I visited a firm that rents out 1/10 and 1/8 scale radio-controlled cars at outdoor tracks. Its customers hit kerbs, hold full lock against walls and drive through puddles, and staff hose the cars down every evening. Steering servos are what it replaces most. It wants a low-profile waterproof digital servo with its steering horn. With its sister tracks, we should plan for 5,000 a year.

The servo has to drop into their chassis:
- The mounting posts stand 41 mm apart, with 22 mm clear across and 60 mm between the braces at mount level.
- Four M3 screws in 4.2 mm sleeves sit on 48.8 x 10 mm.
- There is 20 mm of room below the mounting face and 20 mm above it, horn included.
- The output axis lies 11.2 mm from the middle of the bay. The lead leaves at that end through a 10 mm gap and plugs onto three 0.64 mm pins at 2.54 mm pitch.
- Their spare horns need the 25-tooth, 5.9 mm spline with an M3 centre thread. Steering links bolt on with M3, at 20 or 24 mm from the axis.
- The limit is 80 g with the horn.

Ratings: 5.0 to 8.4 V from the receiver, 180° of travel, and 10 kg cm (0.98 N·m) at 7.4 V. At 8.4 V they want 1.18 N·m stalled and 800°/s. It must hold 0.33 N·m lastingly.

A kerb knock puts about 80 N on the link at the 24 mm hole, and the servo must steer on afterwards. Free play at the horn should be under 1° when new. A jammed wheel must not burn the unit out. The track mechanic wants to change gears at a bench with ordinary hand tools.

They will pay about 90 dollars, so it should cost us no more than 45 to make.

We are a small precision works with machining, sheet-metal, moulding and assembly departments. Outside suppliers do casting, heat treatment, plating, springs, rubber, electronics and catalogue parts.

# The design

The kerb sets the hardest load, not the motor. 80 N at 24 mm is 1.92 N·m, against 1.18 N·m stalled. So the knock sizes the last gears, their pin, the output bearings and the horn, and the ratings size the motor and the ratio. The lasting 0.33 N·m is 14 N at the outer link hole.

**Motor and ratio**

A brushless motor would last longer, but it needs a three-phase bridge and rotor sensing. The 45 dollar aim rules that out. I take a brushed coreless motor, 15 mm across and 12 mm long, rated at 28,000 rpm and 7 mN·m stalled at 7.4 V. Its hollow winding has little inertia to reverse.

At 8.4 V it gives about 7.8 mN·m and 31,800 rpm. With four meshes at about 0.68 overall, 1.18 N·m needs roughly 222:1, and 800°/s allows at most 238:1. I settle on 10:43, twice 11:42, and 11:39, which is 222:1. That gives 7 x 222 x 0.68 = 1.06 N·m at 7.4 V.

**Folding the train into a low case**

Laid flat, the motor would take 15 mm of height and need a crown gear. Upright it takes 12 mm and drives a plain spur pinion, so it stands pinion up on the side away from the output.

The meshes need centre distances of 8, 8, 8 and 10 mm. In a row that is 34 mm from motor to output, but only about 23 mm fits between the output axis and a motor against the far wall. So I fold the train onto two pins. Gears 1 and 3 share a centre pin 10 mm from the output. Gear 2 turns on a pin directly above the motor, 8 mm further on. Motor and output are then 18 mm apart, and the gears stack from 15.7 to 24.1 mm above the underside.

The second pin needs a foot where the motor pinion already is. A hollow boss on the deck, 6.2 mm across, bridges the pinion, with a window through which the first wheel reaches in. Gear 2's wheel is a cup that turns over this boss.

The case is in three layers. Motor and potentiometer enter from below and gears from above, so the deck belongs to a middle piece that is open both ways. A two-piece case would need a loose deck inside, and one more fit between the bearing seats.

**Teeth, pins and bearings under a kerb knock**

At the output gear's 7.8 mm pitch radius, 1.92 N·m is 246 N on the teeth. Over a 3.3 mm face at module 0.4, with a form factor near 0.3, that is about 620 MPa. This excludes plastic and brass. The three compound gears are 16MnCr5, hobbed and case-hardened. A hob cannot run out against a larger wheel, so each is a separate pinion pressed into its wheel. The motor pinion is lightly loaded and stays brass.

The output gear, shaft and spline are one piece of 420 stainless, turned, hobbed, hardened and ground, because its end stands in the wet and the seal runs on it.

The centre pin spans 8.5 mm between bushes. The output teeth's 246 N and the wheel's 86 N bend it with about 470 N·mm, or 600 MPa on 2 mm. A 1.5 mm pin would see 2.4 times that stress and bow three times as far, so 1.5 mm is kept for the lighter second pin. Both are catalogue needle rollers.

Two 6 x 10 x 2.5 mm ball bearings carry the shaft, 11.4 mm apart. With the link force level with the horn's top and the arm at one end of its travel, link and tooth forces add up to about 280 N on the upper bearing. That is above the roughly 220 N static rating usual for this size, so it is the piece I trust least in a crash.

A forced horn must not overrun the potentiometer. A 2.5 mm spring pin in the output gear runs in a groove of the gear cover and stops it between 6 and 7° beyond each end of the travel. The potentiometer covers 220°. The knock puts 349 N on the pin, which with the link force loads the upper bearing with about 310 N. The groove's end bears on about 1.5 x 1.9 mm, so 120 MPa, which 6061-T6 carries.

**Case and water**

A moulded nylon case would be cheaper per piece. But the mechanic will reopen its threads, the bearing seats must hold their spacing, and 0.9 A of lasting current makes about 2.1 W in a 2.6 ohm winding. I choose 6061-T6. Die casting would save only roughing, since seats, bores and seal rebates need milling anyway. At 5,000 a year I mill all three pieces from block and anodise them.

At 20 mm wide there is no room for screws outside the seals. Each joint has a lip in a register, with a 0.6 mm nitrile cord round it in a 0.46 mm rebate, squeezed 23%. Only a 0.3 mm outer land seats, so the rebate alone sets the squeeze. The four M2 x 20 screws pass inside the cord, and each gets a small ring under its head. A 6 x 0.8 mm ring seals the shaft with 15% squeeze.

The lead leaves through a moulded nitrile grommet, 0.2 mm oversize on each side of its notch, with ways of 1.2 mm for 1.4 mm wires.

**Sensing, board and wires**

A bought 5 kΩ potentiometer under the deck reads the output shaft directly. Its split D shaft enters the socket one way only and springs 0.02 mm, so it has no play. The 0.8 mm FR4 board lies beside the motor in a pocket, and the bottom cover's lip shuts it in. It is to carry the bridge, a current shunt and a thermistor; the model has only the bare board. Three lead wires, three sensor wires and two motor wires are soldered to the board, and none crosses a moving joint. A die-cut PET pad insulates the bottom cover.

**Building and opening it**

Bushes and lower bearing go into the deck, then the motor with its pinion from below. Gear 1 slides sideways into the boss's window, so it goes in before its pin. Gear 2, the output gear, gear 3, the cord and the gear cover follow. Then, from below, come potentiometer, board with grommet, bottom cover and screws. The milled aluminium horn then clamps on with two M2 screws. It is drilled for a centre screw, but none is fitted.

For a gear change the horn comes off and four cross-recess screws come out. The bearings stay in the case and the shaft lifts out. The price is that the same screws free the bottom cover, so both cords and the four screw rings need checking each time.

The motor pinion is pressed on its shaft, so motor and pinion are stocked as one spare. A bead of silicone round the motor would seal both into the case, so its two screws hold it alone. Stalled, it loads each with 0.8 N. With gears 3 and 2 lifted off and these screws out, the motor drops out below, but its two wires must first be unsoldered.

**Check against the brief**

- Bay: met. The body is 40.6 x 20 mm for 41 x 22, and 54.2 mm over the ears for 60. It reaches 18 mm below the mounting face and 17.2 mm above it with the horn, for 20 each.
- Sleeves, output axis, lead gap, plug, spline and link holes: met. Holes of 4.4 mm on 48.8 x 10 mm, axis at 11.2 mm, grommet 7.2 mm wide in the 10 mm gap, three ways at 2.54 mm, 25 teeth on 5.9 mm with M3 inside, and M3 at 20 and 24 mm.
- Mass: estimated at 69 g, to be weighed.
- Travel of 180°: met mechanically. Running from 5.0 to 8.4 V: to be tested with the board.
- Torque: 1.06 N·m at 7.4 V and 1.18 at 8.4 V by calculation. The second has no margin. To be tested.
- Speed: 859°/s before friction. 800 is to be tested. If torque or speed falls short, a stronger motor is needed, as the ratio only trades torque for speed.
- Lasting 0.33 N·m: 0.9 A gives about 0.34. The winding's temperature is to be tested.
- Kerb knock: teeth, pin and stop hold on paper: 620 MPa where hardened teeth bear about 1,000, 600 on a pin good for 1,500, and 120 where 6061-T6 yields at 276. The horn's slit and notched root has still to be worked out. The upper bearing, at up to 310 N, is over its static rating and its races may dent, so steering on afterwards is to be tested. There is no slip clutch to spare it. The rating itself allows a dent of a ten-thousandth of the ball's diameter, and dents grow with the square of the load, so 310 N leaves about twice that, or 0.2 µm on balls of about 1 mm. That is roughness, not a jam, so this bearing stays unless the test shows otherwise. Then a 6 x 13 x 3.5 mm one, rated near 440 N, must go in, which needs wider and higher steps on the gear cover and a shaft 1 mm longer.
- Free play: I estimate just under 0.8°, to be measured.
- Water: to be tested. The narrow lands are easily bruised on a bench, so the service sheet must have them checked.
- Jammed wheel: the board's shunt and thermistor are still to be placed, and the firmware that cuts back within 2 s to be written. By then 25 W have warmed the 2 g rotor by some 65 K, so that time must be checked against the winding's limit. To be tested. Until it cuts back, the stall current at 8.4 V slightly exceeds the plug's 3 A rating. Contacts that carry it have to be found.
- Gear change with hand tools: met for the output gear and the three compound gears. Missed for the motor pinion, which comes out with its motor, because the motor's two wires are soldered to the board. Before release they need a plug that carries the 3.1 A stalled and fits the 2.4 mm between board and pad. Its type and its place among the board's parts have to be worked out, and the model doesn't have it yet.
- Cost: not costed, so the 45 dollars aren't shown; parts and machine time must be priced before release. The brushed motor, catalogue pins and bearings, and a case without casting dies serve it.

The servo holds position only while powered.

design.py (build123d, millimetres) builds the pieces and their assembly, and ends with product, the parts list, where each made piece names the folder of its shop programs. Its other words: bodies: what moves as one, the first standing still; joins: how the copies of a body hold; joints: a tree, each at 0 in the pose drawn; couples: gears, screws, belts and cables; cables: drawn only; order: each copy with the way it comes from, and how far; show: about six seconds of the product at work; stands: false if it is held, hung or bolted down; mounted: what a wall, door or bench holds; carries: the load of its use; yearly: how many are made in a year; spec: the ratings, loads, sizes and flows of such a product; drives: what moves each axis; tools: tool points with their payload. Part 1 of 2:

FILE: design.py
"""Low-profile waterproof digital servo, 10 kg cm, 180 degrees, with its clamping 25T horn."""

import math

from build123d import *


# Case. Its pieces share one origin: the middle of the underside. z values are heights above it.
case_l, case_w = 40.6, 20.0  # standard servo bay, 41 x 20
base_r, middle_r, cover_r = 1.0, 1.5, 0.8  # upright corners
base_z, joint_z, top_z = 2.0, 15.6, 26.3  # lower joint, upper joint, top of the gear cover
edge = 0.3
slope = 4.2  # 45 degree slope at the motor end
ear_l, ear_w, ear_r, ear_blend = 54.2, 18.8, 1.3, 1.7
ear_z0, ear_z1 = 18.0, 20.5
ear_hole_d, ear_slot_w = 4.4, 2.8
ear_holes = [(x * 48.8 / 2, y * 10 / 2) for x in (-1, 1) for y in (-1, 1)]  # standard servo mount, 48.8 x 10
ear_plain_x = 23.2  # the ears' chamfer ends where the cutter's shank nears the wall
panel_r, panel_z, panel_corner_x, panel_tip_x = 8.2, 27.0, -13.2, -15.0
rings = [(13.2, 27.6), (9.0, 28.2)]  # diameter and top of the two steps round the shaft
ring_edge = 0.25
lead_in = 0.2

# Axes, all upright on the centre line
output_x = 11.2
centre_x = output_x - 10.0  # pin of gears 1 and 3
motor_x = centre_x - 8.0  # the motor, and above it the pin of gear 2
travel = 180
horn_angle = 4  # from neutral, which is square to the case

# Both case joints: a lip in a register locates the pieces, and a cord lies in a rebate round it
wall, register_r, register_h, lip_play, lip_t = 1.0, 0.85, 1.0, 0.03, 0.9
lip_relief = 0.1  # only the outer land seats, so the rebate's depth alone sets the squeeze
lip_h = register_h - lip_relief
land, rebate_h, cord = 0.3, 0.46, 0.6  # 23% squeeze, and 12% with a cord 0.05 thin in a rebate 0.02 deep
screw_x, screw_y, screw_boss_r = 17.5, 7.2, 2.9
case_screws = [(x * screw_x, y * screw_y) for x in (-1, 1) for y in (-1, 1)]
screw_l, screw_head_d, screw_head_h, screw_hole_d = 20, 4.3, 1.2, 2.2  # JIS B 1111 binding head, M2
head_bore_d, screw_ring_bore_d = 4.5, 3.1  # tightened to 0.12 N m, the smallest head, 3.9 across, bears with 68 MPa
screw_cord, screw_ring_h = 0.5, 0.42  # 16% squeeze
case_thread_z, case_drill_z = 22.0, 22.7

# Bottom cover and middle case
floor_z, pad_l, pad_w, pad_r, pad_t = 0.8, 30.0, 15.4, 3.0, 0.2
board_t, board_z = 0.8, 3.4  # the board lies level with the lower register's floor, and the bottom cover's lip shuts it in
ledge_z, lower_lip_z = board_z + board_t, board_z - lip_relief
bay_z, bay_r, ledge_x, ledge_y = 12.2, 1.7, 13.5, 5.0
deck_z, cradle_wall, cradle_play = 15.5, 1.0, 0.04
hood_d, hood_z, hood_bore_d, hood_roof_z = 6.2, 19.5, 4.2, 17.1  # the boss that bridges the motor pinion
window_r, window_z = 6.9, 17.0  # where gear 1 reaches into it
shaft_hole_d = 7.6

# Gear cover inside
room_r, room_x, room_z, ceiling_z = 8.05, -10.5, 22.2, 24.35  # the room stays inside the register, clear of the gasket's seat
third_room_r, pinion_room_r = 6.9, 3.4
seal_cord, seal_bore_d, seal_z, lip_bore_d = 0.8, 7.35, 27.8, 6.6  # 15% squeeze
seal_lead_angle, seal_lead_l, seal_lead_r = 20, 0.4, 0.1  # the seat's lead-in for the ring, with both edges rounded as in ISO 3601-2
seal_mouth_d = seal_bore_d + 2 * seal_lead_l * math.tan(math.radians(seal_lead_angle))
stop_d, stop_l, stop_top_z, stop_r, stop_margin, stop_play = 2.5, 6, 24.1, 5.5, 5, 0.15

# Motor, potentiometer, bearings, pins and bushes
motor_d, motor_l, motor_z, motor_shaft_d, motor_shaft_l = 15.0, 12.0, 13.5, 1.5, 3.4
motor_flat, motor_press = 1.3, 0.005  # the shaft's flat drives the pinion; the press stretches the brass with 250 MPa
motor_screws, motor_head_z, motor_head_d, small_hole_d = [(motor_x, -5.0), (motor_x, 5.0)], 14.9, 3.4, 1.8
tag_r, tag_angle = 8.2, 58
pot_d, pot_h, pot_ear_t, pot_shaft_d, pot_flat, pot_slit_w = 11.0, 4.0, 1.0, 3.0, 2.5, 0.6
pot_screws = [(output_x, -7.1), (output_x, 7.1)]
pot_pins = [(-6.0, y) for y in (-2.0, 0.0, 2.0)]
bearing_d, bearing_od, bearing_w, bearing_ring_d = 6.0, 10.0, 2.5, 7.0  # MR106, open
end_play, shoulder_z = 0.1, 24.3  # of the output shaft, and of the gears on their pins
lower_bearing_z, upper_bearing_z = deck_z - bearing_w, shoulder_z + end_play
seat_d, journal_d = bearing_od - 0.01, bearing_d - 0.005  # M7 and g5: the bearings stay in the case, and the shaft lifts out
centre_pin_d, centre_pin_l = 2.0, 11.8
second_pin_d, second_pin_l = 1.5, 7.8  # DIN 5402
gear_play, second_play, bush_play = 0.02, 0.04, 0.01  # on the pins: reamed gears, gear 2, bushes. With the teeth's backlash, under 0.8 degrees of free play at the horn
centre_bush_d, second_bush_d, bush_l, bush_seat, bush_press = 3.5, 3.0, 1.7, 1.5, 0.04  # the press is over the crests of a knurl
bush_proud = bush_l - bush_seat

# Gears: module, teeth, profile shift, backlash. 222 : 1 in all
pressure_angle = 20
motor_pinion, first_wheel = (0.3, 10, 0.45, 0.0), (0.3, 43, -0.33, 0.02)
small_pinion, middle_wheel = (0.3, 11, 0.4, 0.0), (0.3, 42, -0.23, 0.02)
third_pinion, output_wheel = (0.4, 11, 0.4, 0.0), (0.4, 39, -0.4, 0.02)
output_tip_d = 2 * (room_r - 0.1)  # shortened teeth; the contact ratio is 1.26
# Each pinion's end is turned down to stub teeth, left without a case, and pressed into its wheel. Their tips grip, and their flanks have play
small_stub_d, third_stub_d, stub_press, stub_play = 3.5, 4.7, 0.01, 0.02
first_w, second_w, third_w, output_w, motor_pinion_w = 1.0, 1.3, 2.0, 3.3, 1.7
cup_d, cup_bore_d, cup_roof = 8.8, 6.6, 2.0  # gear 2 is a cup over the hood
face_gap = 0.25  # between gears that pass over each other; the end play leaves 0.15 of it
first_pinion_w, third_pinion_w, second_pinion_w = second_w + 2 * face_gap, 3.6, third_w + face_gap
first_z = deck_z + bush_proud
second_z = first_z + first_w + face_gap
third_z = first_z + first_w + first_pinion_w
third_wheel_z = third_z + third_pinion_w
third_top = third_wheel_z + third_w
output_z = third_wheel_z - face_gap - output_w
second_pinion_z = hood_z + bush_proud
second_stub_l = third_top - second_pinion_w - second_pinion_z
cup_h = third_wheel_z - face_gap - second_z
bush_seats = [(centre_x, centre_bush_d, deck_z), (motor_x, second_bush_d, hood_z)]  # x, diameter, top of the lower one
top_bush_z = third_top + end_play

# Output shaft. Standard 25T servo spline: 5.9 across, 4 long, with 90 degree V grooves, tapped M3
spline_teeth, spline_d, spline_root_d, spline_z = 25, 5.9, 5.32, 32.5
spline_l, spline_run_out = 4.0, 0.5
spline_lead, journal_z, shaft_thread, shaft_drill = 0.4, 28.2, 6.0, 7.0
shoulder_d, shoulder_fillet = 6.5, 0.5
# The D socket takes the potentiometer's split shaft one way only. It springs the two prongs together: the feedback has no play, and the shaft can slide
key_depth, key_drill, key_pilot_d, key_mouth_d, key_play, key_pinch = 3.2, 4.0, 1.9, 3.6, 0.03, 0.02

# Horn, from its underside, the arm toward -y
horn_h, hub_d, arm_t, arm_root_w, arm_tip_w, arm_blend = 6.0, 14.6, 4.2, 7.0, 6.4, 4.0
link_holes, link_boss_d, link_boss_blend = [(0, -20), (0, -24)], 5.4, 1.0  # M3, for ball links
recess_d, recess_h, centre_hole_d = 8.2, 1.3, 3.2
socket_h, socket_pilot_d, socket_mouth_d, socket_mouth_h, spline_play = 3.3, 5.5, 6.0, 0.3, 0.015
slit_w, relief_d, relief_y = 1.2, 2.8, -9.0
clamp_y, clamp_z, clamp_seat, notch_w, notch_h, notch_r = 4.9, 2.2, 2.5, 5.8, 4.2, 1.0
clamp_screw_l, clamp_head_d, clamp_head_h = 6, 3.5, 1.3
horn_z = spline_z - socket_h

# Grommet, lead and plug
wire_d, wire_z = 1.4, 4.15
motor_wire_d, pot_wire_d = 0.8, 0.6
collar_w, collar_h, collar_l, nose_w, nose_h, nose_l = 7.2, 4.3, 1.6, 5.8, 3.0, 5.1
collar_bevel = 0.35
cable_notch_w, cable_notch_z, grommet_squeeze, way_d, web_h = 5.8, 5.7, 0.2, 1.2, 0.4  # 15 to 27% squeeze in the notch
flange_w, flange_t, flange_z = 7.0, 0.8, 3.0
plug_l, plug_w, plug_t, plug_grip_l, plug_pitch = 14.4, 7.9, 2.7, 4.4, 2.54  # JR servo socket, 2.54 pitch
plug_at, plug_yaw, plug_rise = (44.5, 5.5, 9.8), -96, 8
hank_at, hank_angle = (44, 33), 130

# Board
board_x0, board_x1, board_play, board_corner_r, motor_gap = -0.5, 15.3, 0.1, 0.6, 0.3
lead_notch_x, lead_notch_w = 13.4, 6.4  # the lead dips through it to the underside
lead_pads = [(11.6, y) for y in (-1.8, 0.0, 1.8)]  # ground, supply, signal, on the underside
motor_pads = [(12.4, -6.4), (12.4, 6.4)]  # on the underside
pot_pads = [(3.4, y) for y in (-1.8, 0.0, 1.8)]  # ground, wiper, 3.3 V, on top

MIN = (Align.CENTER, Align.CENTER, Align.MIN)


def level(z):
    return Plane.XY.offset(z)


def polar(r, degrees):
    return r * math.cos(math.radians(degrees)), r * math.sin(math.radians(degrees))


def edges_at(part, z):
    return part.edges().filter_by(lambda e: abs(e.bounding_box().min.Z - z) < 1e-4 and abs(e.bounding_box().max.Z - z) < 1e-4)


def rim_at(part, z, d, x=0.0, y=0.0):
    """The round edge of diameter d about (x, y) at height z."""
    return edges_at(part, z).filter_by(GeomType.CIRCLE).filter_by(lambda e: abs(2 * e.radius - d) < 1e-3 and math.hypot(e.arc_center.X - x, e.arc_center.Y - y) < 1e-3)


def drill_point(d):
    return d / 2 / math.tan(math.radians(59))


def turned(*profile):
    """The half section through (radius, z) corners, for a revolve about z."""
    with BuildSketch(Plane.XZ) as section:
        Polygon(*profile, align=None)
    return section.sketch


# Teeth

def tip_d(gear):
    module, teeth, shift, _ = gear
    return module * (teeth + 2 + 2 * shift)


def root_d(gear):
    module, teeth, shift, _ = gear
    return module * (teeth - 2.5 + 2 * shift)


def half_tooth(gear, r):
    """Half the angle that a tooth takes up at radius r."""
    module, teeth, shift, backlash = gear
    a = math.radians(pressure_angle)
    b = math.acos(min(1, module * teeth / 2 * math.cos(a) / r))
    return math.degrees((math.pi / 2 + 2 * shift * math.tan(a) - backlash / module) / teeth + math.tan(a) - a - math.tan(b) + b)


def toothed(gear, outer_d=None):
    """An involute outline, with a tooth on +x."""
    module, teeth, _, _ = gear
    root, tip, pitch = root_d(gear) / 2, (outer_d or tip_d(gear)) / 2, 360 / teeth
    foot = max(root, module * teeth / 2 * math.cos(math.radians(pressure_angle)))
    with BuildSketch() as outline:
        with BuildLine():
            for k in range(teeth):
                at = lambda r, side, k=k: polar(r, k * pitch + side * half_tooth(gear, r))
                for side in (-1, 1):
                    ThreePointArc(at(foot, side), at((foot + tip) / 2, side), at(tip, side))
                    if foot > root:
                        Line(at(root, side), at(foot, side))
                ThreePointArc(at(tip, -1), polar(tip, k * pitch), at(tip, 1))
                ThreePointArc(at(root, 1), polar(root, (k + 0.5) * pitch), at(root, -1, k + 1))
        make_face()
    return outline.sketch


def stub_hole(gear, stub_d):
    """Grips a pinion's stub teeth by their tips, and stays clear of their root fillets."""
    with BuildSketch() as outline:
        add(toothed((*gear[:3], -stub_play)))
        Circle(root_d(gear) / 2 + 0.3 * gear[0])
        Circle((stub_d - stub_press) / 2, mode=Mode.INTERSECT)
    return outline.sketch


def spline_groove(root_r):
    """The section of one V groove, on +x."""
    with BuildSketch() as outline:
        Polygon((root_r, 0), (root_r + 0.34, -0.34), (root_r + 0.34, 0.34), align=None)
    return outline.sketch


def horn_socket():
    groove = spline_groove(spline_root_d / 2 + spline_play * math.sqrt(2))
    with BuildSketch() as outline:
        Circle(spline_d / 2 + spline_play)
        with PolarLocations(0, spline_teeth, 180 / spline_teeth):
            add(groove, mode=Mode.SUBTRACT)
        Circle(socket_pilot_d / 2)
    return outline.sketch


def flatted(d, flat_y, centre_y=0.0):
    """A round section with one flat, toward +y."""
    with BuildSketch() as outline:
        with Locations((0, centre_y)):
            Circle(d / 2)
        with Locations((0, flat_y + d / 2)):
            Rectangle(2 * d, d, mode=Mode.SUBTRACT)
    return outline.sketch


def key_socket():
    return flatted(pot_shaft_d + 2 * key_play, pot_flat - pot_shaft_d / 2 - key_pinch, key_play + key_pinch)


def motor_pinion_bore():
    return flatted(motor_shaft_d - motor_press, motor_flat - motor_shaft_d / 2)


# Outlines of the case

def inset(by):
    """The case's outline at the joints, so far inside its sides."""
    with BuildSketch() as outline:
        RectangleRounded(case_l - 2 * by, case_w - 2 * by, register_r + wall - by)
    return outline.sketch


def cutter_round(sketch, r):
    """What a cutter of radius r can reach of a pocket."""
    return Sketch([offset(face, r, mode=Mode.PRIVATE).face() for face in offset(sketch, -r, mode=Mode.PRIVATE).faces()])


def tray_outline():
    """The room inside a joint's lip, between the four screw bosses."""
    with BuildSketch() as outline:
        Rectangle(case_l - 2 * (wall + lip_t), case_w - 2 * (wall + lip_t))
        with GridLocations(2 * (screw_x + screw_boss_r), 2 * (screw_y + screw_boss_r), 2, 2):
            RectangleRounded(4 * screw_boss_r, 4 * screw_boss_r, screw_boss_r, mode=Mode.SUBTRACT)
    return cutter_round(outline.sketch, bay_r)


def bay_outlines():
    """The two rooms beside the motor's cradle: a lightening pocket, and the bay of potentiometer and board."""
    with BuildSketch() as outline:
        Rectangle(case_l - 2 * wall, case_w - 2 * wall)
        with Locations((motor_x, 0)):
            Circle(motor_d / 2 + cradle_wall, mode=Mode.SUBTRACT)
            Rectangle(cradle_wall, case_w, mode=Mode.SUBTRACT)
        with GridLocations(case_l, case_w, 2, 2):
            RectangleRounded(case_l - 2 * ledge_x, case_w - 2 * ledge_y, bay_r, mode=Mode.SUBTRACT)
    return [cutter_round(face, bay_r) for face in outline.faces().sort_by(Axis.X)]


def board_pocket(play=board_play):
    """It locates the board, which lies on the cradle's rim and on two corner ledges."""
    with BuildSketch() as outline:
        with Locations(((board_x0 + board_x1) / 2, 0)):
            RectangleRounded(board_x1 - board_x0 + 2 * play, case_w - 2 * (wall + board_play - play), bay_r - board_play + play)
    return outline.sketch


def room_outline():
    with BuildSketch() as outline:
        with Locations(((room_x + output_x) / 2, 0)):
            SlotCenterToCenter(output_x - room_x, 2 * room_r)
    return outline.sketch


def upper_room_outline():
    """The recess for gear 3 and the pinion of gear 2."""
    with BuildSketch() as outline:
        with Locations((centre_x, 0)):
            Circle(third_room_r)
        with Locations((motor_x, 0)):
            Circle(pinion_room_r)
    return outline.sketch


def stop_track():
    """The groove of the stop pin; its ends keep a forced horn from overrunning the potentiometer."""
    sweep = travel + 2 * stop_margin
    with BuildSketch() as outline:
        SlotArc(CenterArc((output_x, 0), stop_r, -sweep / 2, sweep, mode=Mode.PRIVATE), stop_d + 2 * stop_play)
    return outline.sketch


def panel_outline():
    with BuildSketch() as outline:
        with BuildLine():
            ThreePointArc((output_x, -panel_r), (output_x + panel_r, 0), (output_x, panel_r))
            ThreePointArc((panel_corner_x, -panel_r), (panel_tip_x, 0), (panel_corner_x, panel_r))
            for y in (-panel_r, panel_r):
                Line((panel_corner_x, y), (output_x, y))
        make_face()
    return outline.sketch


def ear_outline(holes=True):
    """Both ears with the case between them, blended into its corners."""
    with BuildSketch() as outline:
        RectangleRounded(ear_l, ear_w, ear_r)
        RectangleRounded(case_l, case_w, cover_r)
        fillet(outline.vertices().filter_by(lambda v: abs(abs(v.Y) - ear_w / 2) < 1e-4 and abs(v.X) < case_l / 2), ear_blend)
        if holes:
            with Locations(ear_holes):
                Circle(ear_hole_d / 2, mode=Mode.SUBTRACT)
            with Locations([(x + math.copysign(ear_hole_d / 2, x), y) for x, y in ear_holes]):
                Rectangle(ear_hole_d, ear_slot_w, mode=Mode.SUBTRACT)
    return outline.sketch


def sink(outline, z0, z1):
    extrude(level(z0) * outline, z1 - z0, dir=(0, 0, 1), mode=Mode.SUBTRACT)


def bore(places, d, z0, z1):
    with Locations([(x, y, min(z0, z1)) for x, y in places]):
        Cylinder(d / 2, abs(z1 - z0), align=MIN, mode=Mode.SUBTRACT)


def countersink(d, z, way):
    """A 90 degree lead-in on the axis, d across at height z, which narrows upward (1) or downward (-1)."""
    revolve(turned((0, z), (d / 2, z), (0, z + way * d / 2)), Axis.Z, mode=Mode.SUBTRACT)


def make_gear_cover():
    with BuildPart() as ears:
        extrude(level(ear_z0) * ear_outline(), ear_z1 - ear_z0, dir=(0, 0, 1))
        chamfer(edges_at(ears, ear_z1), edge)
        with BuildSketch(level(ear_z0)):
            add(ear_outline(holes=False))
            Rectangle(2 * ear_plain_x, case_w, mode=Mode.INTERSECT)
            Rectangle(ear_l, ear_w - 4 * edge, mode=Mode.SUBTRACT)
        extrude(amount=ear_z1 - ear_z0)
    with BuildPart() as cover:
        with BuildSketch(level(joint_z)):
            RectangleRounded(case_l, case_w, cover_r)
        extrude(amount=top_z - joint_z)
        split(bisect_by=Plane((slope - case_l / 2, 0, top_z), z_dir=(-1, 0, 1)), keep=Keep.BOTTOM)
        upper = cover.edges().filter_by(lambda e: e.bounding_box().min.Z > ear_z1)
        chamfer(upper.filter_by(lambda e: (e.center() - Vector(slope - case_l / 2, 0, top_z)).length > 0.1), edge)
        add(ears.part)
        extrude(level(top_z) * panel_outline(), panel_z - top_z, dir=(0, 0, 1))
        chamfer(edges_at(cover, panel_z), ring_edge)
        for d, z in rings:
            with Locations((output_x, 0, top_z)):
                Cylinder(d / 2, z - top_z, align=MIN)
            chamfer(edges_at(cover, z), ring_edge)
        # Joint and gear room
        sink(inset(land), joint_z, joint_z + rebate_h)
        sink(inset(wall), joint_z, joint_z + register_h)
        sink(room_outline(), joint_z, room_z)
        sink(upper_room_outline(), room_z, ceiling_z)
        sink(stop_track(), room_z, ceiling_z)
        # Seats of the upper bearing, the shaft seal and the bushes
        shaft, seat_z = [(output_x, 0)], upper_bearing_z + bearing_w
        bore(shaft, seat_d, room_z, seat_z)
        bore(shaft, seal_bore_d, room_z, seal_z)
        with Locations((output_x, 0, seat_z)):
            Cone(seal_mouth_d / 2, seal_bore_d / 2, seal_lead_l, align=MIN, mode=Mode.SUBTRACT)
        fillet([*rim_at(cover, seat_z, seal_mouth_d, output_x), *rim_at(cover, seat_z + seal_lead_l, seal_bore_d, output_x)], seal_lead_r)
        bore(shaft, lip_bore_d, room_z, rings[-1][1])
        with Locations((output_x, 0, room_z)):
            Cylinder(bearing_od / 2 + lead_in, ceiling_z - room_z, align=MIN, mode=Mode.SUBTRACT)
        chamfer(rim_at(cover, ceiling_z, seat_d, output_x), lead_in - 0.05)
        for x, d, _ in bush_seats:
            bore([(x, 0)], d, ceiling_z, top_bush_z + bush_l)
            chamfer(rim_at(cover, ceiling_z, d, x), lead_in / 2)
        # M2 threads of the case screws
        bore(case_screws, 2.0, joint_z, case_thread_z)
        bore(case_screws, 1.6, joint_z, case_drill_z)
        with Locations([(x, y, case_drill_z) for x, y in case_screws]):
            Cone(0.8, 0, drill_point(1.6), align=MIN, mode=Mode.SUBTRACT)
    return cover.part


def make_middle_case():
    with BuildPart() as case:
        with BuildSketch(level(base_z)):
            RectangleRounded(case_l, case_w, middle_r)
        extrude(amount=joint_z - base_z)
        # Upper lip, gear deck and the hood over the motor pinion
        extrude(level(joint_z) * inset(wall + lip_play), lip_h, dir=(0, 0, 1))
        chamfer(edges_at(case, joint_z + lip_h), lead_in)
        sink(tray_outline(), deck_z, joint_z + lip_h)
        with Locations((motor_x, 0, deck_z)):
            Cylinder(hood_d / 2, hood_z - deck_z, align=MIN)
        bore([(centre_x, 0)], 2 * window_r, deck_z, window_z)
        # Lower joint, rooms and the motor's cradle
        sink(inset(land), base_z, base_z + rebate_h)
        sink(inset(wall), base_z, board_z)
        for outline in bay_outlines():
            sink(outline, board_z, bay_z)
        bore([(motor_x, 0)], motor_d + cradle_play, board_z, motor_z)
        chamfer(rim_at(case, board_z, motor_d + cradle_play, motor_x), lead_in)
        sink(board_pocket(), board_z, ledge_z)
        bore([(motor_x, 0)], hood_bore_d, motor_z, hood_roof_z)
        with Locations((case_l / 2, 0, base_z)):
            Box(4 * wall, cable_notch_w, cable_notch_z - base_z, align=MIN, mode=Mode.SUBTRACT)
        # Seats of the lower bearing and the bushes
        bore([(output_x, 0)], shaft_hole_d, bay_z, deck_z)
        bore([(output_x, 0)], seat_d, lower_bearing_z, deck_z)
        chamfer(rim_at(case, deck_z, seat_d, output_x), lead_in)
        for x, d, z in bush_seats:
            bore([(x, 0)], d, z - bush_seat, z)
            chamfer(rim_at(case, z, d, x), lead_in / 2)
        # Screw holes; the potentiometer's are tapped M1.6
        bore(case_screws, screw_hole_d, base_z, hood_z)
        bore(motor_screws, small_hole_d, motor_z, deck_z)
        bore(motor_screws, motor_head_d, motor_head_z, deck_z)
        bore(pot_screws, 1.6, bay_z, deck_z)
    return case.part


def make_bottom_cover():
    with BuildPart() as cover:
        with BuildSketch():
            RectangleRounded(case_l, case_w, base_r)
        extrude(amount=base_z)
        chamfer(edges_at(cover, 0), edge)
        extrude(level(base_z) * inset(wall + lip_play), lower_lip_z - base_z, dir=(0, 0, 1))
        chamfer(edges_at(cover, lower_lip_z), lead_in)
        sink(tray_outline(), floor_z, lower_lip_z)
        with Locations((case_l / 2, 0, flange_z)):
            Box(6 * wall, flange_w + 2 * lead_in, lip_h, align=MIN, mode=Mode.SUBTRACT)
        bore(case_screws, screw_hole_d, 0, lower_lip_z)
        bore(case_screws, head_bore_d, 0, screw_head_h)
        bore(case_screws, screw_ring_bore_d, 0, screw_head_h + screw_ring_h)
    return cover.part


# Horn

def horn_outline():
    tip_y = link_holes[-1][1]
    with BuildSketch() as outline:
        Polygon((-arm_root_w / 2, 0), (-arm_tip_w / 2, tip_y), (arm_tip_w / 2, tip_y), (arm_root_w / 2, 0), align=None)
        Circle(hub_d / 2)
        fillet(outline.vertices().filter_by(lambda v: tip_y < v.Y < -1), arm_blend)
        with Locations((0, tip_y)):
            Circle(arm_tip_w / 2)
    return outline.sketch


def link_boss_outline():
    with BuildSketch() as outline:
        with Locations(link_holes):
            Circle(link_boss_d / 2)
        fillet(outline.vertices().filter_by(lambda v: link_holes[1][1] + 1 < v.Y < link_holes[0][1] - 1), link_boss_blend)
    return outline.sketch


def notch_outlines():
    """Room for the heads of the two clamp screws, which face opposite ways."""
    with BuildSketch() as outline:
        with Locations([(s * (clamp_seat + hub_d / 4), s * clamp_y) for s in (-1, 1)]):
            RectangleRounded(hub_d / 2, notch_w, notch_r)
    return outline.sketch


def make_horn():
    with BuildPart() as horn:
        extrude(level(horn_h - arm_t) * horn_outline(), arm_t, dir=(0, 0, 1))
        chamfer(edges_at(horn, horn_h), lead_in)
        Cylinder(hub_d / 2, horn_h - arm_t, align=MIN)
        extrude(link_boss_outline(), horn_h - arm_t, dir=(0, 0, 1))
        sink(notch_outlines(), 0, notch_h)
        bore([(0, 0)], recess_d, horn_h - recess_h, horn_h)
        chamfer(rim_at(horn, horn_h, recess_d), lead_in)
        bore([(0, 0)], centre_hole_d, 0, horn_h)
        with Locations([(x, y, horn_h) for x, y in link_holes]):
            CounterSinkHole(1.5, 1.7, counter_sink_angle=90)
        with Locations((0, relief_y, horn_h)):
            CounterSinkHole(relief_d / 2, relief_d / 2 + lead_in, counter_sink_angle=90)
        sink(horn_socket(), 0, socket_h)
        bore([(0, 0)], socket_mouth_d, 0, socket_mouth_h)
        with Locations((0, relief_y, 0)):
            Box(slit_w, 2 * hub_d, horn_h, align=(Align.CENTER, Align.MIN, Align.MIN), mode=Mode.SUBTRACT)
        # Each clamp screw clears the near half and is tapped M2 in the far one
        for s in (-1, 1):
            with BuildSketch(Plane.YZ) as hole:
                with Locations((s * clamp_y, clamp_z)):
                    Circle(screw_hole_d / 2)
            extrude(hole.sketch, s * clamp_seat, mode=Mode.SUBTRACT)
            with BuildSketch(Plane.YZ) as thread:
                with Locations((s * clamp_y, clamp_z)):
                    Circle(1.0)
            extrude(thread.sketch, -s * hub_d, mode=Mode.SUBTRACT)
    return horn.part


# Gears

def make_motor_pinion():
    with BuildPart() as pinion:
        extrude(toothed(motor_pinion), motor_pinion_w, dir=(0, 0, 1))
        sink(motor_pinion_bore(), 0, motor_pinion_w)
        countersink(motor_shaft_d + lead_in, 0, 1)
    return pinion.part


def stub_pinion(gear, width, stub_d, stub_l, bore_d):
    """A pinion whose lower end is turned down to stub teeth; the upper ends of its teeth are chamfered."""
    stub, tip, length = stub_d / 2, tip_d(gear) / 2, stub_l + width
    with BuildPart() as pinion:
        extrude(toothed(gear), length, dir=(0, 0, 1))
        revolve(turned((stub - lead_in, 0), (stub_d, 0), (stub_d, stub_l), (stub, stub_l), (stub, lead_in)), Axis.Z, mode=Mode.SUBTRACT)
        revolve(turned((tip - lead_in, length), (tip + lead_in, length), (tip + lead_in, length - 2 * lead_in)), Axis.Z, mode=Mode.SUBTRACT)
        bore([(0, 0)], bore_d, 0, length)
    return pinion.part


def flat_wheel(gear, width, pinion, stub_d):
    with BuildPart() as wheel:
        extrude(toothed(gear), width, dir=(0, 0, 1))
        sink(stub_hole(pinion, stub_d), 0, width)
        countersink(stub_d + lead_in, width, -1)
    return wheel.part


def make_first_pinion():
    return stub_pinion(small_pinion, first_pinion_w, small_stub_d, first_w, centre_pin_d + gear_play)


def make_second_pinion():
    return stub_pinion(small_pinion, second_pinion_w, small_stub_d, second_stub_l, second_pin_d + second_play)


def make_third_pinion():
    return stub_pinion(third_pinion, third_pinion_w, third_stub_d, third_w, centre_pin_d + gear_play)


def make_first_wheel():
    return flat_wheel(first_wheel, first_w, small_pinion, small_stub_d)


def make_second_wheel():
    with BuildPart() as wheel:
        extrude(toothed(middle_wheel), second_w, dir=(0, 0, 1))
        Cylinder(cup_d / 2, cup_h, align=MIN)
        chamfer(edges_at(wheel, cup_h), lead_in)
        bore([(0, 0)], cup_bore_d, 0, cup_h - cup_roof)
        sink(stub_hole(small_pinion, small_stub_d), 0, cup_h)
        countersink(small_stub_d + lead_in, cup_h, -1)
    return wheel.part


def make_third_wheel():
    return flat_wheel(middle_wheel, third_w, third_pinion, third_stub_d)


def make_output_gear():
    """Shaft, gear and spline in one. Its origin lies on its axis, under the case."""
    r, shoulder, top, foot = journal_d / 2, shoulder_d / 2, spline_d / 2, spline_z - spline_l
    with BuildPart() as groove:
        section = level(foot) * spline_groove(spline_root_d / 2)
        extrude(section, spline_l, dir=(0, 0, 1))
        loft([section.face(), Vertex(r, 0, foot - spline_run_out)])
    with BuildPart() as gear:
        revolve(turned((0, lower_bearing_z), (r - edge, lower_bearing_z), (r, lower_bearing_z + edge), (r, deck_z), (shoulder, deck_z),
                       (shoulder, shoulder_z), (r, shoulder_z), (r, journal_z), (top, journal_z + lead_in),
                       (top, spline_z - spline_lead), (top - spline_lead, spline_z), (0, spline_z)), Axis.Z)
        with PolarLocations(0, spline_teeth, 180 / spline_teeth):
            add(groove.part, mode=Mode.SUBTRACT)
        extrude(level(output_z) * toothed(output_wheel, output_tip_d), output_w, dir=(0, 0, 1))
        fillet([*rim_at(gear, output_z, shoulder_d), *rim_at(gear, output_z + output_w, shoulder_d)], shoulder_fillet)
        # M3 for the horn's centre screw, which is not fitted
        drilled = spline_z - shaft_drill
        revolve(turned((0, spline_z), (1.7, spline_z), (1.5, spline_z - lead_in), (1.5, spline_z - shaft_thread), (1.25, spline_z - shaft_thread),
                       (1.25, drilled), (0, drilled - drill_point(2.5))), Axis.Z, mode=Mode.SUBTRACT)
        sink(key_socket(), lower_bearing_z, lower_bearing_z + key_depth)
        countersink(key_mouth_d, lower_bearing_z, 1)
        drilled = lower_bearing_z + key_drill
        revolve(turned((0, lower_bearing_z), (key_pilot_d / 2, lower_bearing_z), (key_pilot_d / 2, drilled), (0, drilled + drill_point(key_pilot_d))), Axis.Z, mode=Mode.SUBTRACT)
        bore([(stop_r, 0)], stop_d, output_z, output_z + output_w)
    return gear.part


def pin_bush(d, pin_d):
    bore_d = pin_d + bush_play
    with BuildPart() as bush:
        Cylinder((d + bush_press) / 2, bush_l, align=MIN)
        chamfer(edges_at(bush, 0), lead_in / 2)
        with Locations((0, 0, bush_l)):
            CounterSinkHole(bore_d / 2, (bore_d + lead_in) / 2, counter_sink_angle=90)
    return bush.part


def make_centre_bush():
    return pin_bush(centre_bush_d, centre_pin_d)


def make_second_bush():
    return pin_bush(second_bush_d, second_pin_d)


# Grommet, pad and board

def wire_way():
    """The way of the flat lead, smaller than its wires: the grommet seals on them and takes their pull."""
    with BuildSketch(Plane.YZ) as section:
        with GridLocations(wire_d, 0, 3, 1):
            Circle(way_d / 2)
        Rectangle(2 * wire_d, web_h)
    return section.sketch


def make_grommet():
    """Its origin is where the lead's middle crosses the case's end face."""
    z0, neck_top = base_z - wire_z, cable_notch_z + grommet_squeeze - wire_z
    with BuildPart() as grommet:
        with BuildSketch(Plane.YZ.offset(collar_l)):
            RectangleRounded(collar_w - 0.6, collar_h - 0.6, 0.7)
        with BuildSketch(Plane.YZ.offset(nose_l)):
            RectangleRounded(nose_w, nose_h, 0.7)
        loft()
        with BuildSketch(Plane.YZ):
            RectangleRounded(collar_w, collar_h, 0.8)
        extrude(amount=collar_l)
        chamfer(grommet.faces().sort_by(Axis.X)[0].edges(), collar_bevel)
        with Locations((-wall / 2, 0, z0)):
            Box(wall, cable_notch_w + 2 * grommet_squeeze, neck_top - z0, align=MIN)
        with Locations((-wall - flange_t / 2, 0, flange_z - wire_z)):
            Box(flange_t, flange_w, collar_h / 2 + wire_z - flange_z, align=MIN)
        with Locations((-(wall + land) / 2, 0, z0)):  # the lower gasket runs on through this rebate
            Box(wall - land, collar_w, rebate_h, align=MIN, mode=Mode.SUBTRACT)
        extrude(wire_way(), nose_l, both=True, mode=Mode.SUBTRACT)
    return grommet.part


def make_insulating_pad():
    with BuildPart() as pad:
        with BuildSketch():
            RectangleRounded(pad_l, pad_w, pad_r)
        extrude(amount=pad_t)
    return pad.part


def board_outline():
    with BuildSketch() as outline:
        add(board_pocket(play=0))
        with Locations((motor_x, 0)):
            Circle(motor_d / 2 + motor_gap, mode=Mode.SUBTRACT)
        with Locations((board_x1, 0)):
            Rectangle(2 * (board_x1 - lead_notch_x), lead_notch_w, mode=Mode.SUBTRACT)
        fillet(outline.vertices().filter_by(lambda v: abs(v.Y) < ledge_y), board_corner_r)
    return outline.sketch


def make_control_board():
    with BuildPart() as board:
        extrude(board_outline(), board_t, dir=(0, 0, 1))
    return board.part


# Bought parts

def make_motor():
    """Can, end cap, fixed inner magnet and tags, below its front face."""
    r, hole = motor_d / 2, motor_shaft_d / 2 + 0.02
    with BuildPart() as motor:
        revolve(turned((hole, 0.6), (2, 0.6), (2, 0), (r - 0.3, 0), (r, -0.3), (r, -motor_l), (2, -motor_l), (2, -motor_l - 0.3), (0, -motor_l - 0.3),
                       (0, -motor_l + 0.6), (hole, -motor_l + 0.6), (hole, -motor_l + 1.2), (r - 0.7, -motor_l + 1.2), (r - 0.7, -2.2), (r - 1.8, -2.2),
                       (r - 1.8, -motor_l + 2.4), (hole, -motor_l + 2.4)), Axis.Z)
        bore([(0, y) for _, y in motor_screws], 1.6, -2.2, 0)
        with Locations((0, 0, -motor_l)):
            with PolarLocations(r, 2, -tag_angle, 2 * tag_angle, endpoint=True):
                Box(2 * (tag_r - r) + 0.6, 1.0, 0.3, align=MIN)
    return motor.part


def make_motor_rotor():
    """Shaft and hollow winding."""
    r, shaft = motor_d / 2, motor_shaft_d / 2
    with BuildPart() as rotor:
        revolve(turned((0, motor_shaft_l), (shaft - 0.15, motor_shaft_l), (shaft, motor_shaft_l - 0.15), (shaft, -motor_l + 2.2), (r - 1.6, -motor_l + 2.2), (r - 1.6, -2.5),
                       (r - 0.9, -2.5), (r - 0.9, -motor_l + 1.3), (shaft, -motor_l + 1.3), (shaft, -motor_l + 0.7), (0, -motor_l + 0.7)), Axis.Z)
        with Locations((0, motor_flat, motor_shaft_l - motor_pinion_w)):
            Box(2 * motor_shaft_d, motor_shaft_d, motor_pinion_w, align=MIN, mode=Mode.SUBTRACT)
    return rotor.part


def make_potentiometer():
    """Body with pilot, ears and tags, below the face that seats on the deck."""
    with BuildPart() as pot:
        with BuildSketch():
            SlotCenterToCenter(2 * pot_screws[1][1], 3.2, rotation=90)
        extrude(amount=-pot_ear_t)
        revolve(turned((0, 0.6), (shaft_hole_d / 2 - 0.25, 0.6), (shaft_hole_d / 2 - 0.05, 0.4), (shaft_hole_d / 2 - 0.05, 0), (pot_d / 2 - 0.1, 0), (pot_d / 2 - 0.1, -pot_h), (0, -pot_h)), Axis.Z)
        with Locations([(x + 0.6, y, -pot_h) for x, y in pot_pins]):
            Box(2.0, 0.9, 0.3, align=MIN)
        bore([(0, y) for _, y in pot_screws], small_hole_d, -pot_ear_t, 0)
        bore([(0, 0)], pot_shaft_d + 0.04, -pot_h + 1, 0.6)
        bore([(0, 0)], pot_d - 3, -pot_h + 0.95, -pot_h + 2.05)
    return pot.part


def make_potentiometer_shaft():
    """Wiper disc and split D shaft."""
    r, flat, foot, top = pot_shaft_d / 2, pot_flat - pot_shaft_d / 2, 0.65, lower_bearing_z + key_depth - 0.3 - bay_z
    with BuildPart() as shaft:
        revolve(turned((0, -pot_h + 1), (pot_d / 2 - 1.7, -pot_h + 1), (pot_d / 2 - 1.7, -pot_h + 2), (r, -pot_h + 2), (r, top - edge), (r - edge, top), (0, top)), Axis.Z)
        with BuildSketch(Plane.YZ):
            Polygon((flat, foot), (r + 1, foot), (r + 1, top), (flat - edge, top), (flat, top - edge), align=None)
        extrude(amount=r, both=True, mode=Mode.SUBTRACT)
        with Locations((0, pot_flat / 2 - r, foot)):
            Box(2 * pot_shaft_d, pot_slit_w, top, align=MIN, mode=Mode.SUBTRACT)
    return shaft.part


def make_bearing_inner_ring():
    with BuildPart() as ring:
        Cylinder(bearing_ring_d / 2, bearing_w, align=MIN)
        Hole(bearing_d / 2)
    return ring.part


def make_bearing_outer_ring():
    r, race, inner = bearing_od / 2, bearing_od / 2 - 0.55, bearing_ring_d / 2 + 0.02
    with BuildPart() as ring:
        revolve(turned((inner, 0.15), (race, 0.15), (race, 0), (r - 0.1, 0), (r, 0.1), (r, bearing_w - 0.1), (r - 0.1, bearing_w), (race, bearing_w),
                       (race, bearing_w - 0.15), (inner, bearing_w - 0.15)), Axis.Z)
    return ring.part


def pin(d, length):
    with BuildPart() as rod:
        Cylinder(d / 2, length, align=MIN)
        chamfer(rod.edges().filter_by(GeomType.CIRCLE), d / 10)
    return rod.part


def make_centre_pin():
    return pin(centre_pin_d, centre_pin_l)


def make_second_pin():
    return pin(second_pin_d, second_pin_l)


def make_stop_pin():
    with BuildPart() as roll:
        add(pin(stop_d, stop_l))
        Hole(stop_d / 2 - 0.5)
        Box(stop_d, 0.2, stop_l, align=(Align.MIN, Align.CENTER, Align.MIN), mode=Mode.SUBTRACT)
    return roll.part


def pan_screw(d, length, head_d, head_h):
    with BuildPart() as screw:
        Cylinder(head_d / 2, head_h, align=MIN)
        fillet(edges_at(screw, head_h), head_h * 0.6)
        with Locations((0, 0, -length)):
            Cylinder(d / 2, length, align=MIN)
        chamfer(edges_at(screw, -length), d * 0.12)
        with BuildSketch(level(head_h)):
            Rectangle(head_d * 0.55, d * 0.22)
            Rectangle(d * 0.22, head_d * 0.55)
        extrude(amount=-head_h * 0.7, mode=Mode.SUBTRACT)
    return screw.part


def make_case_screw():
    return pan_screw(2.0, screw_l, screw_head_d, screw_head_h)


def make_motor_screw():
    return pan_screw(1.6, 3, 3.2, 1.3)


def make_potentiometer_screw():
    return pan_screw(1.6, 4, 3.2, 1.3)


def make_clamp_screw():
    """A button head, which stays inside the hub's outline"""
    with BuildPart() as screw:
        Cylinder(clamp_head_d / 2, clamp_head_h, align=MIN)
        fillet(edges_at(screw, clamp_head_h), 0.9)
        with Locations((0, 0, -clamp_screw_l)):
            Cylinder(1.0, clamp_screw_l, align=MIN)
        chamfer(edges_at(screw, -clamp_screw_l), 0.24)
        with BuildSketch(level(clamp_head_h)):
            RegularPolygon(0.65, 6, major_radius=False)
        extrude(amount=-0.9, mode=Mode.SUBTRACT)
    return screw.part


def o_ring(inner_d, section):
    with BuildPart() as ring:
        Torus((inner_d + section) / 2, section / 2)
    return ring.part


def make_shaft_seal():
    return o_ring(bearing_d, seal_cord)


def make_screw_seal():
    return o_ring(2.0, screw_cord)


def make_case_gasket():
    """An O-ring, as it lies stretched round a joint's lip."""
    path = inset(wall + lip_play - cord / 2).wire()
    with BuildPart() as gasket:
        with BuildSketch(Plane(path @ 0, z_dir=path % 0)):
            Circle(cord / 2)
        sweep(path=path)
    return gasket.part


def make_plug():
    """From its wire end along x; the latch window and its three tongues look up."""
    ways = [-plug_pitch, 0, plug_pitch]
    with BuildPart() as plug:
        with BuildSketch(Plane.YZ) as section:
            Rectangle(plug_w, plug_t)
            chamfer(section.vertices().group_by(Axis.Y)[-1], 0.4)  # keys it in the receiver
        extrude(amount=plug_l)
        with Locations((plug_grip_l / 2, 0, -0.15)):
            Box(plug_grip_l, plug_w + 0.4, plug_t + 0.3)
        with Locations([((plug_l - 0.8) / 2, y, 0) for y in ways]):
            Box(plug_l - 0.8, 1.8, 1.8, mode=Mode.SUBTRACT)
        with Locations([(plug_l, y, 0) for y in ways]):
            Box(2, 1.1, 1.1, mode=Mode.SUBTRACT)
        with Locations((plug_l - 4.6, 0, 0.7)):
            Box(1.8, 2 * plug_pitch + 1.8, plug_t, align=MIN, mode=Mode.SUBTRACT)
        for y, width in ((plug_pitch / 2, 0.5), (plug_pitch + 0.775, 0.25)):
            with Locations([(plug_l - 7, s * y, 0.7) for s in (-1, 1)]):
                Box(3, width, plug_t, align=MIN, mode=Mode.SUBTRACT)
    return plug.part


def make_contact():
    """A crimp socket for a 0.64 square pin."""
    with BuildPart() as contact:
        with BuildSketch(Plane.YZ.offset(1.5)):
            Rectangle(1.75, 1.75)
            Rectangle(1.4, 1.4, mode=Mode.SUBTRACT)
        extrude(amount=plug_l - 2.3)
        with Locations((plug_l - 4.6, 0, 0.8)):
            Box(1.6, 1.2, 0.4, align=MIN)
    return contact.part


# Places

def meshed(angle, gear, other, toward):
    """How the other gear stands, whose axis lies at the angle 'toward' from a gear that is turned by 'angle'."""
    return toward + 180 + 180 / other[1] - (angle - toward) * gear[1] / other[1]


def put(x, y, z, turn=0.0, flip=False):
    return Location((x, y, z), (0, 0, turn)) * Rot(180 * flip, 0, 0)

third_angle = meshed(horn_angle, output_wheel, third_pinion, 180)
second_angle = meshed(third_angle, middle_wheel, small_pinion, 180)
first_angle = meshed(second_angle, middle_wheel, small_pinion, 0)
motor_angle = meshed(first_angle, first_wheel, motor_pinion, 180)
horn_place = put(output_x, 0, horn_z, horn_angle)
plug_place = Location(plug_at, (0, 0, plug_yaw)) * Rot(0, -plug_rise, 0) * Rot(90, 0, 0)

if __name__ == "__main__":
    gasket, inner_ring, outer_ring = make_case_gasket(), make_bearing_inner_ring(), make_bearing_outer_ring()
    case_screw, screw_seal, motor_screw, pot_screw = make_case_screw(), make_screw_seal(), make_motor_screw(), make_potentiometer_screw()
    centre_bush, second_bush, clamp_screw, contact = make_centre_bush(), make_second_bush(), make_clamp_screw(), make_contact()
    assembly = Compound(children=[
        put(0, 0, 0) * make_middle_case(),  # Middle case-1
        put(0, 0, 0) * make_gear_cover(),  # Gear cover-1
        put(0, 0, 0) * make_bottom_cover(),  # Bottom cover-1
        *[put(0, 0, z + rebate_h / 2) * gasket for z in (base_z, joint_z)],  # Case gasket
        *[put(x, y, screw_head_h, flip=True) * case_screw for x, y in case_screws],  # Case screw
        *[put(x, y, screw_head_h + screw_ring_h / 2) * screw_seal for x, y in case_screws],  # Screw seal
        put(centre_x, 0, deck_z - bush_seat) * centre_bush,  # Centre bush-1
        put(centre_x, 0, top_bush_z + bush_l, flip=True) * centre_bush,  # Centre bush-2
        put(motor_x, 0, hood_z - bush_seat) * second_bush,  # Second bush-1
        put(motor_x, 0, top_bush_z + bush_l, flip=True) * second_bush,  # Second bush-2
        put(centre_x, 0, deck_z - bush_seat) * make_centre_pin(),  # Centre pin-1
        put(motor_x, 0, hood_z - bush_seat) * make_second_pin(),  # Second pin-1
        put(motor_x, 0, motor_z) * make_motor(),  # Motor-1
        put(motor_x, 0, motor_z, motor_angle) * make_motor_rotor(),  # Motor rotor-1
        *[put(x, y, motor_head_z) * motor_screw for x, y in motor_screws],  # Motor screw
        put(motor_x, 0, motor_z + motor_shaft_l - motor_pinion_w, motor_angle) * make_motor_pinion(),  # Motor pinion-1
        put(centre_x, 0, first_z, first_angle) * make_first_wheel(),  # First wheel-1
        put(centre_x, 0, first_z, first_angle) * make_first_pinion(),  # First pinion-1
        put(motor_x, 0, second_z, second_angle) * make_second_wheel(),  # Second wheel-1
        put(motor_x, 0, second_pinion_z, second_angle) * make_second_pinion(),  # Second pinion-1
        put(centre_x, 0, third_top, third_angle, flip=True) * make_third_wheel(),  # Third wheel-1
        put(centre_x, 0, third_top, third_angle, flip=True) * make_third_pinion(),  # Third pinion-1
        put(output_x, 0, 0, horn_angle) * make_output_gear(),  # Output gear-1
        put(output_x, 0, 0, horn_angle) * put(stop_r, 0, stop_top_z - stop_l) * make_stop_pin(),  # Stop pin-1
        *[put(output_x, 0, z) * inner_ring for z in (lower_bearing_z, upper_bearing_z)],  # Bearing inner ring
        *[put(output_x, 0, z) * outer_ring for z in (lower_bearing_z, upper_bearing_z)],  # Bearing outer ring
        put(output_x, 0, (upper_bearing_z + bearing_w + seal_z) / 2) * make_shaft_seal(),  # Shaft seal-1
        put(output_x, 0, bay_z) * make_potentiometer(),  # Potentiometer-1
        put(output_x, 0, bay_z, horn_angle) * make_potentiometer_shaft(),  # Potentiometer shaft-1
        *[put(x, y, bay_z - pot_ear_t, flip=True) * pot_screw for x, y in pot_screws],  # Potentiometer screw
        put(0, 0, board_z) * make_control_board(),  # Control board-1
        put(0, 0, floor_z) * make_insulating_pad(),  # Insulating pad-1
        put(case_l / 2, 0, wire_z) * make_grommet(),  # Grommet-1
        horn_place * make_horn(),  # Horn-1
        *[horn_place * Location((s * clamp_seat, s * clamp_y, clamp_z), (0, s * 90, 0)) * clamp_screw for s in (1, -1)],  # Clamp screw
        plug_place * make_plug(),  # Plug-1
        *[plug_place * Pos(0, k * plug_pitch, 0) * contact for k in (-1, 0, 1)],  # Contact
    ])


# Wiring

def point(at, way):
    return ["case", [round(v, 2) for v in at], [round(v, 3) for v in way]]


# The lead's hank: along it from the tie, across it, height, heading
hank = [(0, 3.6, 3.4, -15), (17, 5.7, 3.4, 0), (22.7, 0, 3.4, 270), (17, -5.7, 3.4, 180), (0, -3.4, 3.4, 180), (-12, -4.4, 3.4, 180), (-16.4, 0, 3.4, 90), (-12, 4.4, 3.4, 0),
        (0, 2, 3.4, 0), (17, 4.2, 3.4, 0), (21.2, 0, 3.4, 270), (17, -4.2, 3.4, 180), (0, -1.9, 4.6, 180), (-12, -4.3, 7.6, 180), (-16.3, 0, 7.6, 90), (-12, 4.3, 7.6, 0),
        (0, -0.4, 7.6, -20), (17, -4.6, 7.6, 0), (21.6, 0, 7.6, 90), (17, 4.6, 7.6, 180), (0, 3.2, 7.6, 165)]
hank_place = put(*hank_at, 0, hank_angle)


def in_hank(u, v, z):
    return tuple((hank_place * Pos(u, v, z)).position)


def lead_wire(k):
    """One of the three wires. It lies flat on its pad and rises to the grommet; the flat lead then turns on edge."""
    y, rise, ahead = k * wire_d, k * wire_d, (1, 0, 0)
    (pad_x, pad_y), pad_z = lead_pads[k + 1], board_z - wire_d / 2
    start = [point((pad_x, pad_y, pad_z), ahead), point((lead_notch_x - 0.4, pad_y, pad_z), ahead), point((case_l / 2 - wall - flange_t, y, wire_z), ahead), point((case_l / 2 + nose_l, y, wire_z), ahead),
             point((39.5, 3.4 + y / 2, 4.2 + rise * 0.85), (0.8, 0.6, 0)), point((45.3, 15.5, 3.8 + rise), (0, 1, 0))]
    loops = [point(in_hank(u, v, z + rise), (*polar(1, hank_angle + heading), 0)) for u, v, z, heading in hank]
    way = tuple(Plane(plug_place).x_dir)
    end = [point(tuple((plug_place * Pos(x, k * pitch, 0)).position), way) for x, pitch in ((-12, wire_d), (0, plug_pitch), (2.5, plug_pitch))]
    return {"d": wire_d, "finish": "black rubber", "through": start + loops + end}


def pot_wire(k, colour):
    """Its loop under the potentiometer lets the board come out of the case."""
    (x, y), (pad_x, pad_y), z = pot_pins[k], pot_pads[k], bay_z - pot_h
    loop = [point((output_x + 1, y - 1.6, z - 0.5), (1, 0, 0)), point((output_x + 2.9, y, z - 1.4), (0, 0.87, -0.49)), point((output_x + 1, y + 1.6, z - 2.3), (-1, 0, 0)),
            point((pad_x + 4.6, pad_y, z - 2.3), (-1, 0, 0))]
    return {"d": pot_wire_d, "finish": f"{colour} plastic", "through": [point((output_x + x, y, z), (1, 0, -0.5)), *loop, point((pad_x, pad_y, ledge_z + pot_wire_d / 2), (-1, 0, 0))]}


def motor_wire(s, colour):
    """It is soldered last, from the open underside."""
    (x, y), (pad_x, pad_y), z, ahead = polar(tag_r, s * tag_angle), motor_pads[s > 0], motor_z - motor_l + 0.2, (1, 0, 0)
    way = [point((motor_x + x, y, z), ahead), point((3.6, s * 3.2, z), ahead), point((pad_x - 2.6, pad_y, z), (1, 0, 0.15)), point((pad_x + 0.5, pad_y, board_z - motor_wire_d / 2), ahead)]
    return {"d": motor_wire_d, "finish": f"{colour} plastic", "through": way}


def tie():
    turn = [(5, 5.5, 0, 1), (0, 10.4, -1, 0), (-4.8, 5.5, 0, -1), (0, 0.6, 1, 0)]
    return {"d": 1.1, "finish": "black rubber", "through": [point(in_hank(k * 0.4 - 1.6, v, z), (*polar(dv, hank_angle + 90), dz)) for k, (v, z, dv, dz) in enumerate(turn * 2 + turn[:1])]}


def made(folder, material, finish):
    return {"folder": folder, "material": material, "finish": finish}


def copies(name, *numbers):
    return [f"{name}-{n}" for n in numbers]


def step(names, way, travel=30):
    return {"put": names, "from": way, "travel": travel}


def spindle(name, body, x, z):
    return {"name": name, "type": "hinge", "on": "case", "moves": body, "at": [x, 0, z], "axis": above}


def mesh(follows, drive, pinion, wheel, between):
    return {"follows": follows, "drive": drive, "ratio": -wheel[1] / pinion[1], "between": between}


def compound(name, way):
    return {"group": name, "steps": [{"put": [f"{name} wheel-1"]}, step([f"{name} pinion-1"], way, 10)]}


above, below = [0, 0, 1], [0, 0, -1]
aluminium, gear_steel, black = "aluminium 6061-T6", "case-hardening steel 16MnCr5", "#1c1c1e anodised"
motor_name, pot_name = "coreless DC motor 15 x 12, 7.4 V, 28000 rpm, 7 mNm and 2.8 A stalled, D shaft", "servo potentiometer 5 kOhm, 220 degrees, split 3 mm D shaft"
bearing_name = "ball bearing MR106 6x10x2.5, open"
across_horn = [*polar(1, horn_angle), 0]

product = {
    "name": "Low-profile waterproof digital servo, 10 kg cm",
    "yearly": 5000,
    "pieces": {
        "Gear cover": made("gear_cover", aluminium, black),
        "Middle case": made("middle_case", aluminium, "#0c8fd2 anodised"),
        "Bottom cover": made("bottom_cover", aluminium, black),
        "Horn": made("horn", aluminium, black),
        "Output gear": made("output_gear", "stainless steel 420", "stainless steel"),
        "Motor pinion": made("motor_pinion", "brass C360", "brass"),
        "First wheel": made("first_wheel", gear_steel, "blackened steel"),
        "First pinion": made("first_pinion", gear_steel, "blackened steel"),
        "Second wheel": made("second_wheel", gear_steel, "blackened steel"),
        "Second pinion": made("second_pinion", gear_steel, "blackened steel"),
        "Third wheel": made("third_wheel", gear_steel, "blackened steel"),
        "Third pinion": made("third_pinion", gear_steel, "blackened steel"),
        "Centre bush": made("centre_bush", "brass C360", "brass"),
        "Second bush": made("second_bush", "brass C360", "brass"),
        "Grommet": made("grommet", "rubber NBR", "black rubber"),
        "Insulating pad": made("insulating_pad", "PET", "white plastic"),
        "Control board": made("control_board", "FR4", "green plastic"),
        "Motor": {"bought": motor_name, "finish": "zinc steel", "material": "steel", "grams": 10,
                  "threads": [{"male": False, "d": 1.6, "pitch": 0.35, "from": [0, y, 0], "to": [0, y, -2.2]} for _, y in motor_screws]},
        "Motor rotor": {"bought": motor_name, "finish": "copper", "material": "steel", "grams": 2},
        "Potentiometer": {"bought": pot_name, "finish": "black plastic", "material": "PBT", "grams": 0.8},
        "Potentiometer shaft": {"bought": pot_name, "finish": "white plastic", "material": "acetal", "grams": 0.2},
        "Bearing inner ring": {"bought": bearing_name, "finish": "steel", "material": "bearing steel", "grams": 0.2},
        "Bearing outer ring": {"bought": bearing_name, "finish": "steel", "material": "bearing steel", "grams": 0.45},
        "Centre pin": {"bought": "needle roller DIN 5402 2x11.8, hardened and ground", "finish": "steel", "material": "bearing steel", "grams": 0.29},
        "Second pin": {"bought": "needle roller DIN 5402 1.5x7.8, hardened and ground", "finish": "steel", "material": "bearing steel", "grams": 0.11},
        "Stop pin": {"bought": "slotted spring pin ISO 8752 2.5x6", "finish": "blackened steel", "material": "spring steel", "grams": 0.14},
        "Case screw": {"bought": "binding head screw JIS B 1111 M2x20, cross recess, stainless", "finish": "stainless steel", "material": "stainless steel", "grams": 0.5,
                       "threads": [{"male": True, "d": 2, "pitch": 0.4, "from": [0, 0, -screw_l + 8], "to": [0, 0, -screw_l]}]},
        "Motor screw": {"bought": "ISO7045 M1.6x3"},
        "Potentiometer screw": {"bought": "ISO7045 M1.6x4"},
        "Clamp screw": {"bought": "button head socket screw M2x6, black stainless", "finish": "blackened steel", "material": "stainless steel", "grams": 0.17,
                        "threads": [{"male": True, "d": 2, "pitch": 0.4, "from": [0, 0, 0], "to": [0, 0, -clamp_screw_l]}]},
        "Shaft seal": {"bought": "ORING 6x0.8", "material": "rubber NBR"},
        "Screw seal": {"bought": "ORING 2x0.5", "material": "rubber NBR"},
        "Case gasket": {"bought": "O-ring 35 x 0.6, NBR", "finish": "black rubber", "material": "rubber NBR", "grams": 0.04},
        "Plug": {"bought": "JR servo plug housing, 3 ways, 2.54 pitch, 3 A", "finish": "black plastic", "material": "PA6", "grams": 0.3},
        "Contact": {"bought": "crimp socket contact for JR servo plug, gilt, 3 A", "finish": "gold", "material": "brass", "grams": 0.08},
    },
    "bodies": {
        "case": ["Middle case-1"],
        # The inner rings are a slip fit, and friction turns them with the shaft
        "output": ["Output gear-1", "Stop pin-1", "Horn-1", "Potentiometer shaft-1", *copies("Clamp screw", 1, 2), *copies("Bearing inner ring", 1, 2)],
        "third gear": ["Third wheel-1", "Third pinion-1"],
        "second gear": ["Second wheel-1", "Second pinion-1"],
        "first gear": ["First wheel-1", "First pinion-1"],
        "rotor": ["Motor rotor-1", "Motor pinion-1"],
    },
    "joins": [
        *[[f"{name} pinion-1", f"{name} wheel-1", "press"] for name in ("First", "Second", "Third")],
        ["Motor pinion-1", "Motor rotor-1", "press"],
        ["Stop pin-1", "Output gear-1", "press"],
        *[[f"{name} bush-{n}", seat, "press"] for name in ("Centre", "Second") for n, seat in ((1, "Middle case-1"), (2, "Gear cover-1"))],
        ["Bearing outer ring-1", "Middle case-1", "press"],
        ["Bearing outer ring-2", "Gear cover-1", "press"],
        ["Horn-1", "Output gear-1", "clamp"],
            ["Potentiometer-1", "Middle case-1", "glue"],  # a bead of silicone round it; its screws hold it. The motor has screws alone, so that it comes out with its pinion
        ["Control board-1", "Middle case-1", "glue"],  # dabs of silicone keep it from rattling in its pocket
        ["Insulating pad-1", "Bottom cover-1", "glue"],  # self-adhesive
        *[[name, "Plug-1", "snap"] for name in copies("Contact", 1, 2, 3)],
    ],
    "joints": [
        {**spindle("output", "output", output_x, output_z), "range": [-travel / 2 - horn_angle, travel / 2 - horn_angle]},
        spindle("gear 3", "third gear", centre_x, third_z),
        spindle("gear 2", "second gear", motor_x, second_pinion_z),
        spindle("gear 1", "first gear", centre_x, first_z),
        spindle("motor", "rotor", motor_x, motor_z),
    ],
    "couples": [
        mesh("gear 3", "output", third_pinion, output_wheel, ["Third pinion-1", "Output gear-1"]),
        mesh("gear 2", "gear 3", small_pinion, middle_wheel, ["Second pinion-1", "Third wheel-1"]),
        mesh("gear 1", "gear 2", small_pinion, middle_wheel, ["First pinion-1", "Second wheel-1"]),
        mesh("motor", "gear 1", motor_pinion, first_wheel, ["Motor pinion-1", "First wheel-1"]),
    ],
    # At 8.4 V: 3.1 A give 7.8 mNm stalled, x 222 x 0.68 = 1.18 N m; 31800 rpm / 222 = 860 degrees a second before friction
    "drives": [{"joint": "output", "by": ["Motor-1", "Motor rotor-1"], "rated": 0.33, "peak": 1.18, "speed": 800, "brake": False}],
    "tools": [{"on": "Horn-1", "at": list((horn_place * Pos(*link_holes[-1], horn_h)).position), "payload_kg": 1.4}],
    # Rails: VIN, 5.0 to 8.4 V and 3.2 A stalled, from the receiver by the lead's ground and supply wires; 3.3 V, 10 mA, from the regulator U2.
    # Motor: MOSFET bridge Q1 to Q4 on VIN, by two 26 AWG wires. One output of the driver U3 works both gates of a leg: no command shorts the supply, and equal ones brake.
    # Potentiometer: 3.3 V, ground and the controller's ADC, by three wires.
    # Command pulse: the lead's third wire, to the controller U1. There is no holding brake or stop button: taking VIN away stops it.
    "cables": [*[lead_wire(k) for k in (-1, 0, 1)], *[pot_wire(k, colour) for k, colour in enumerate(("black", "white", "red"))], motor_wire(-1, "black"), motor_wire(1, "red"), tie()],
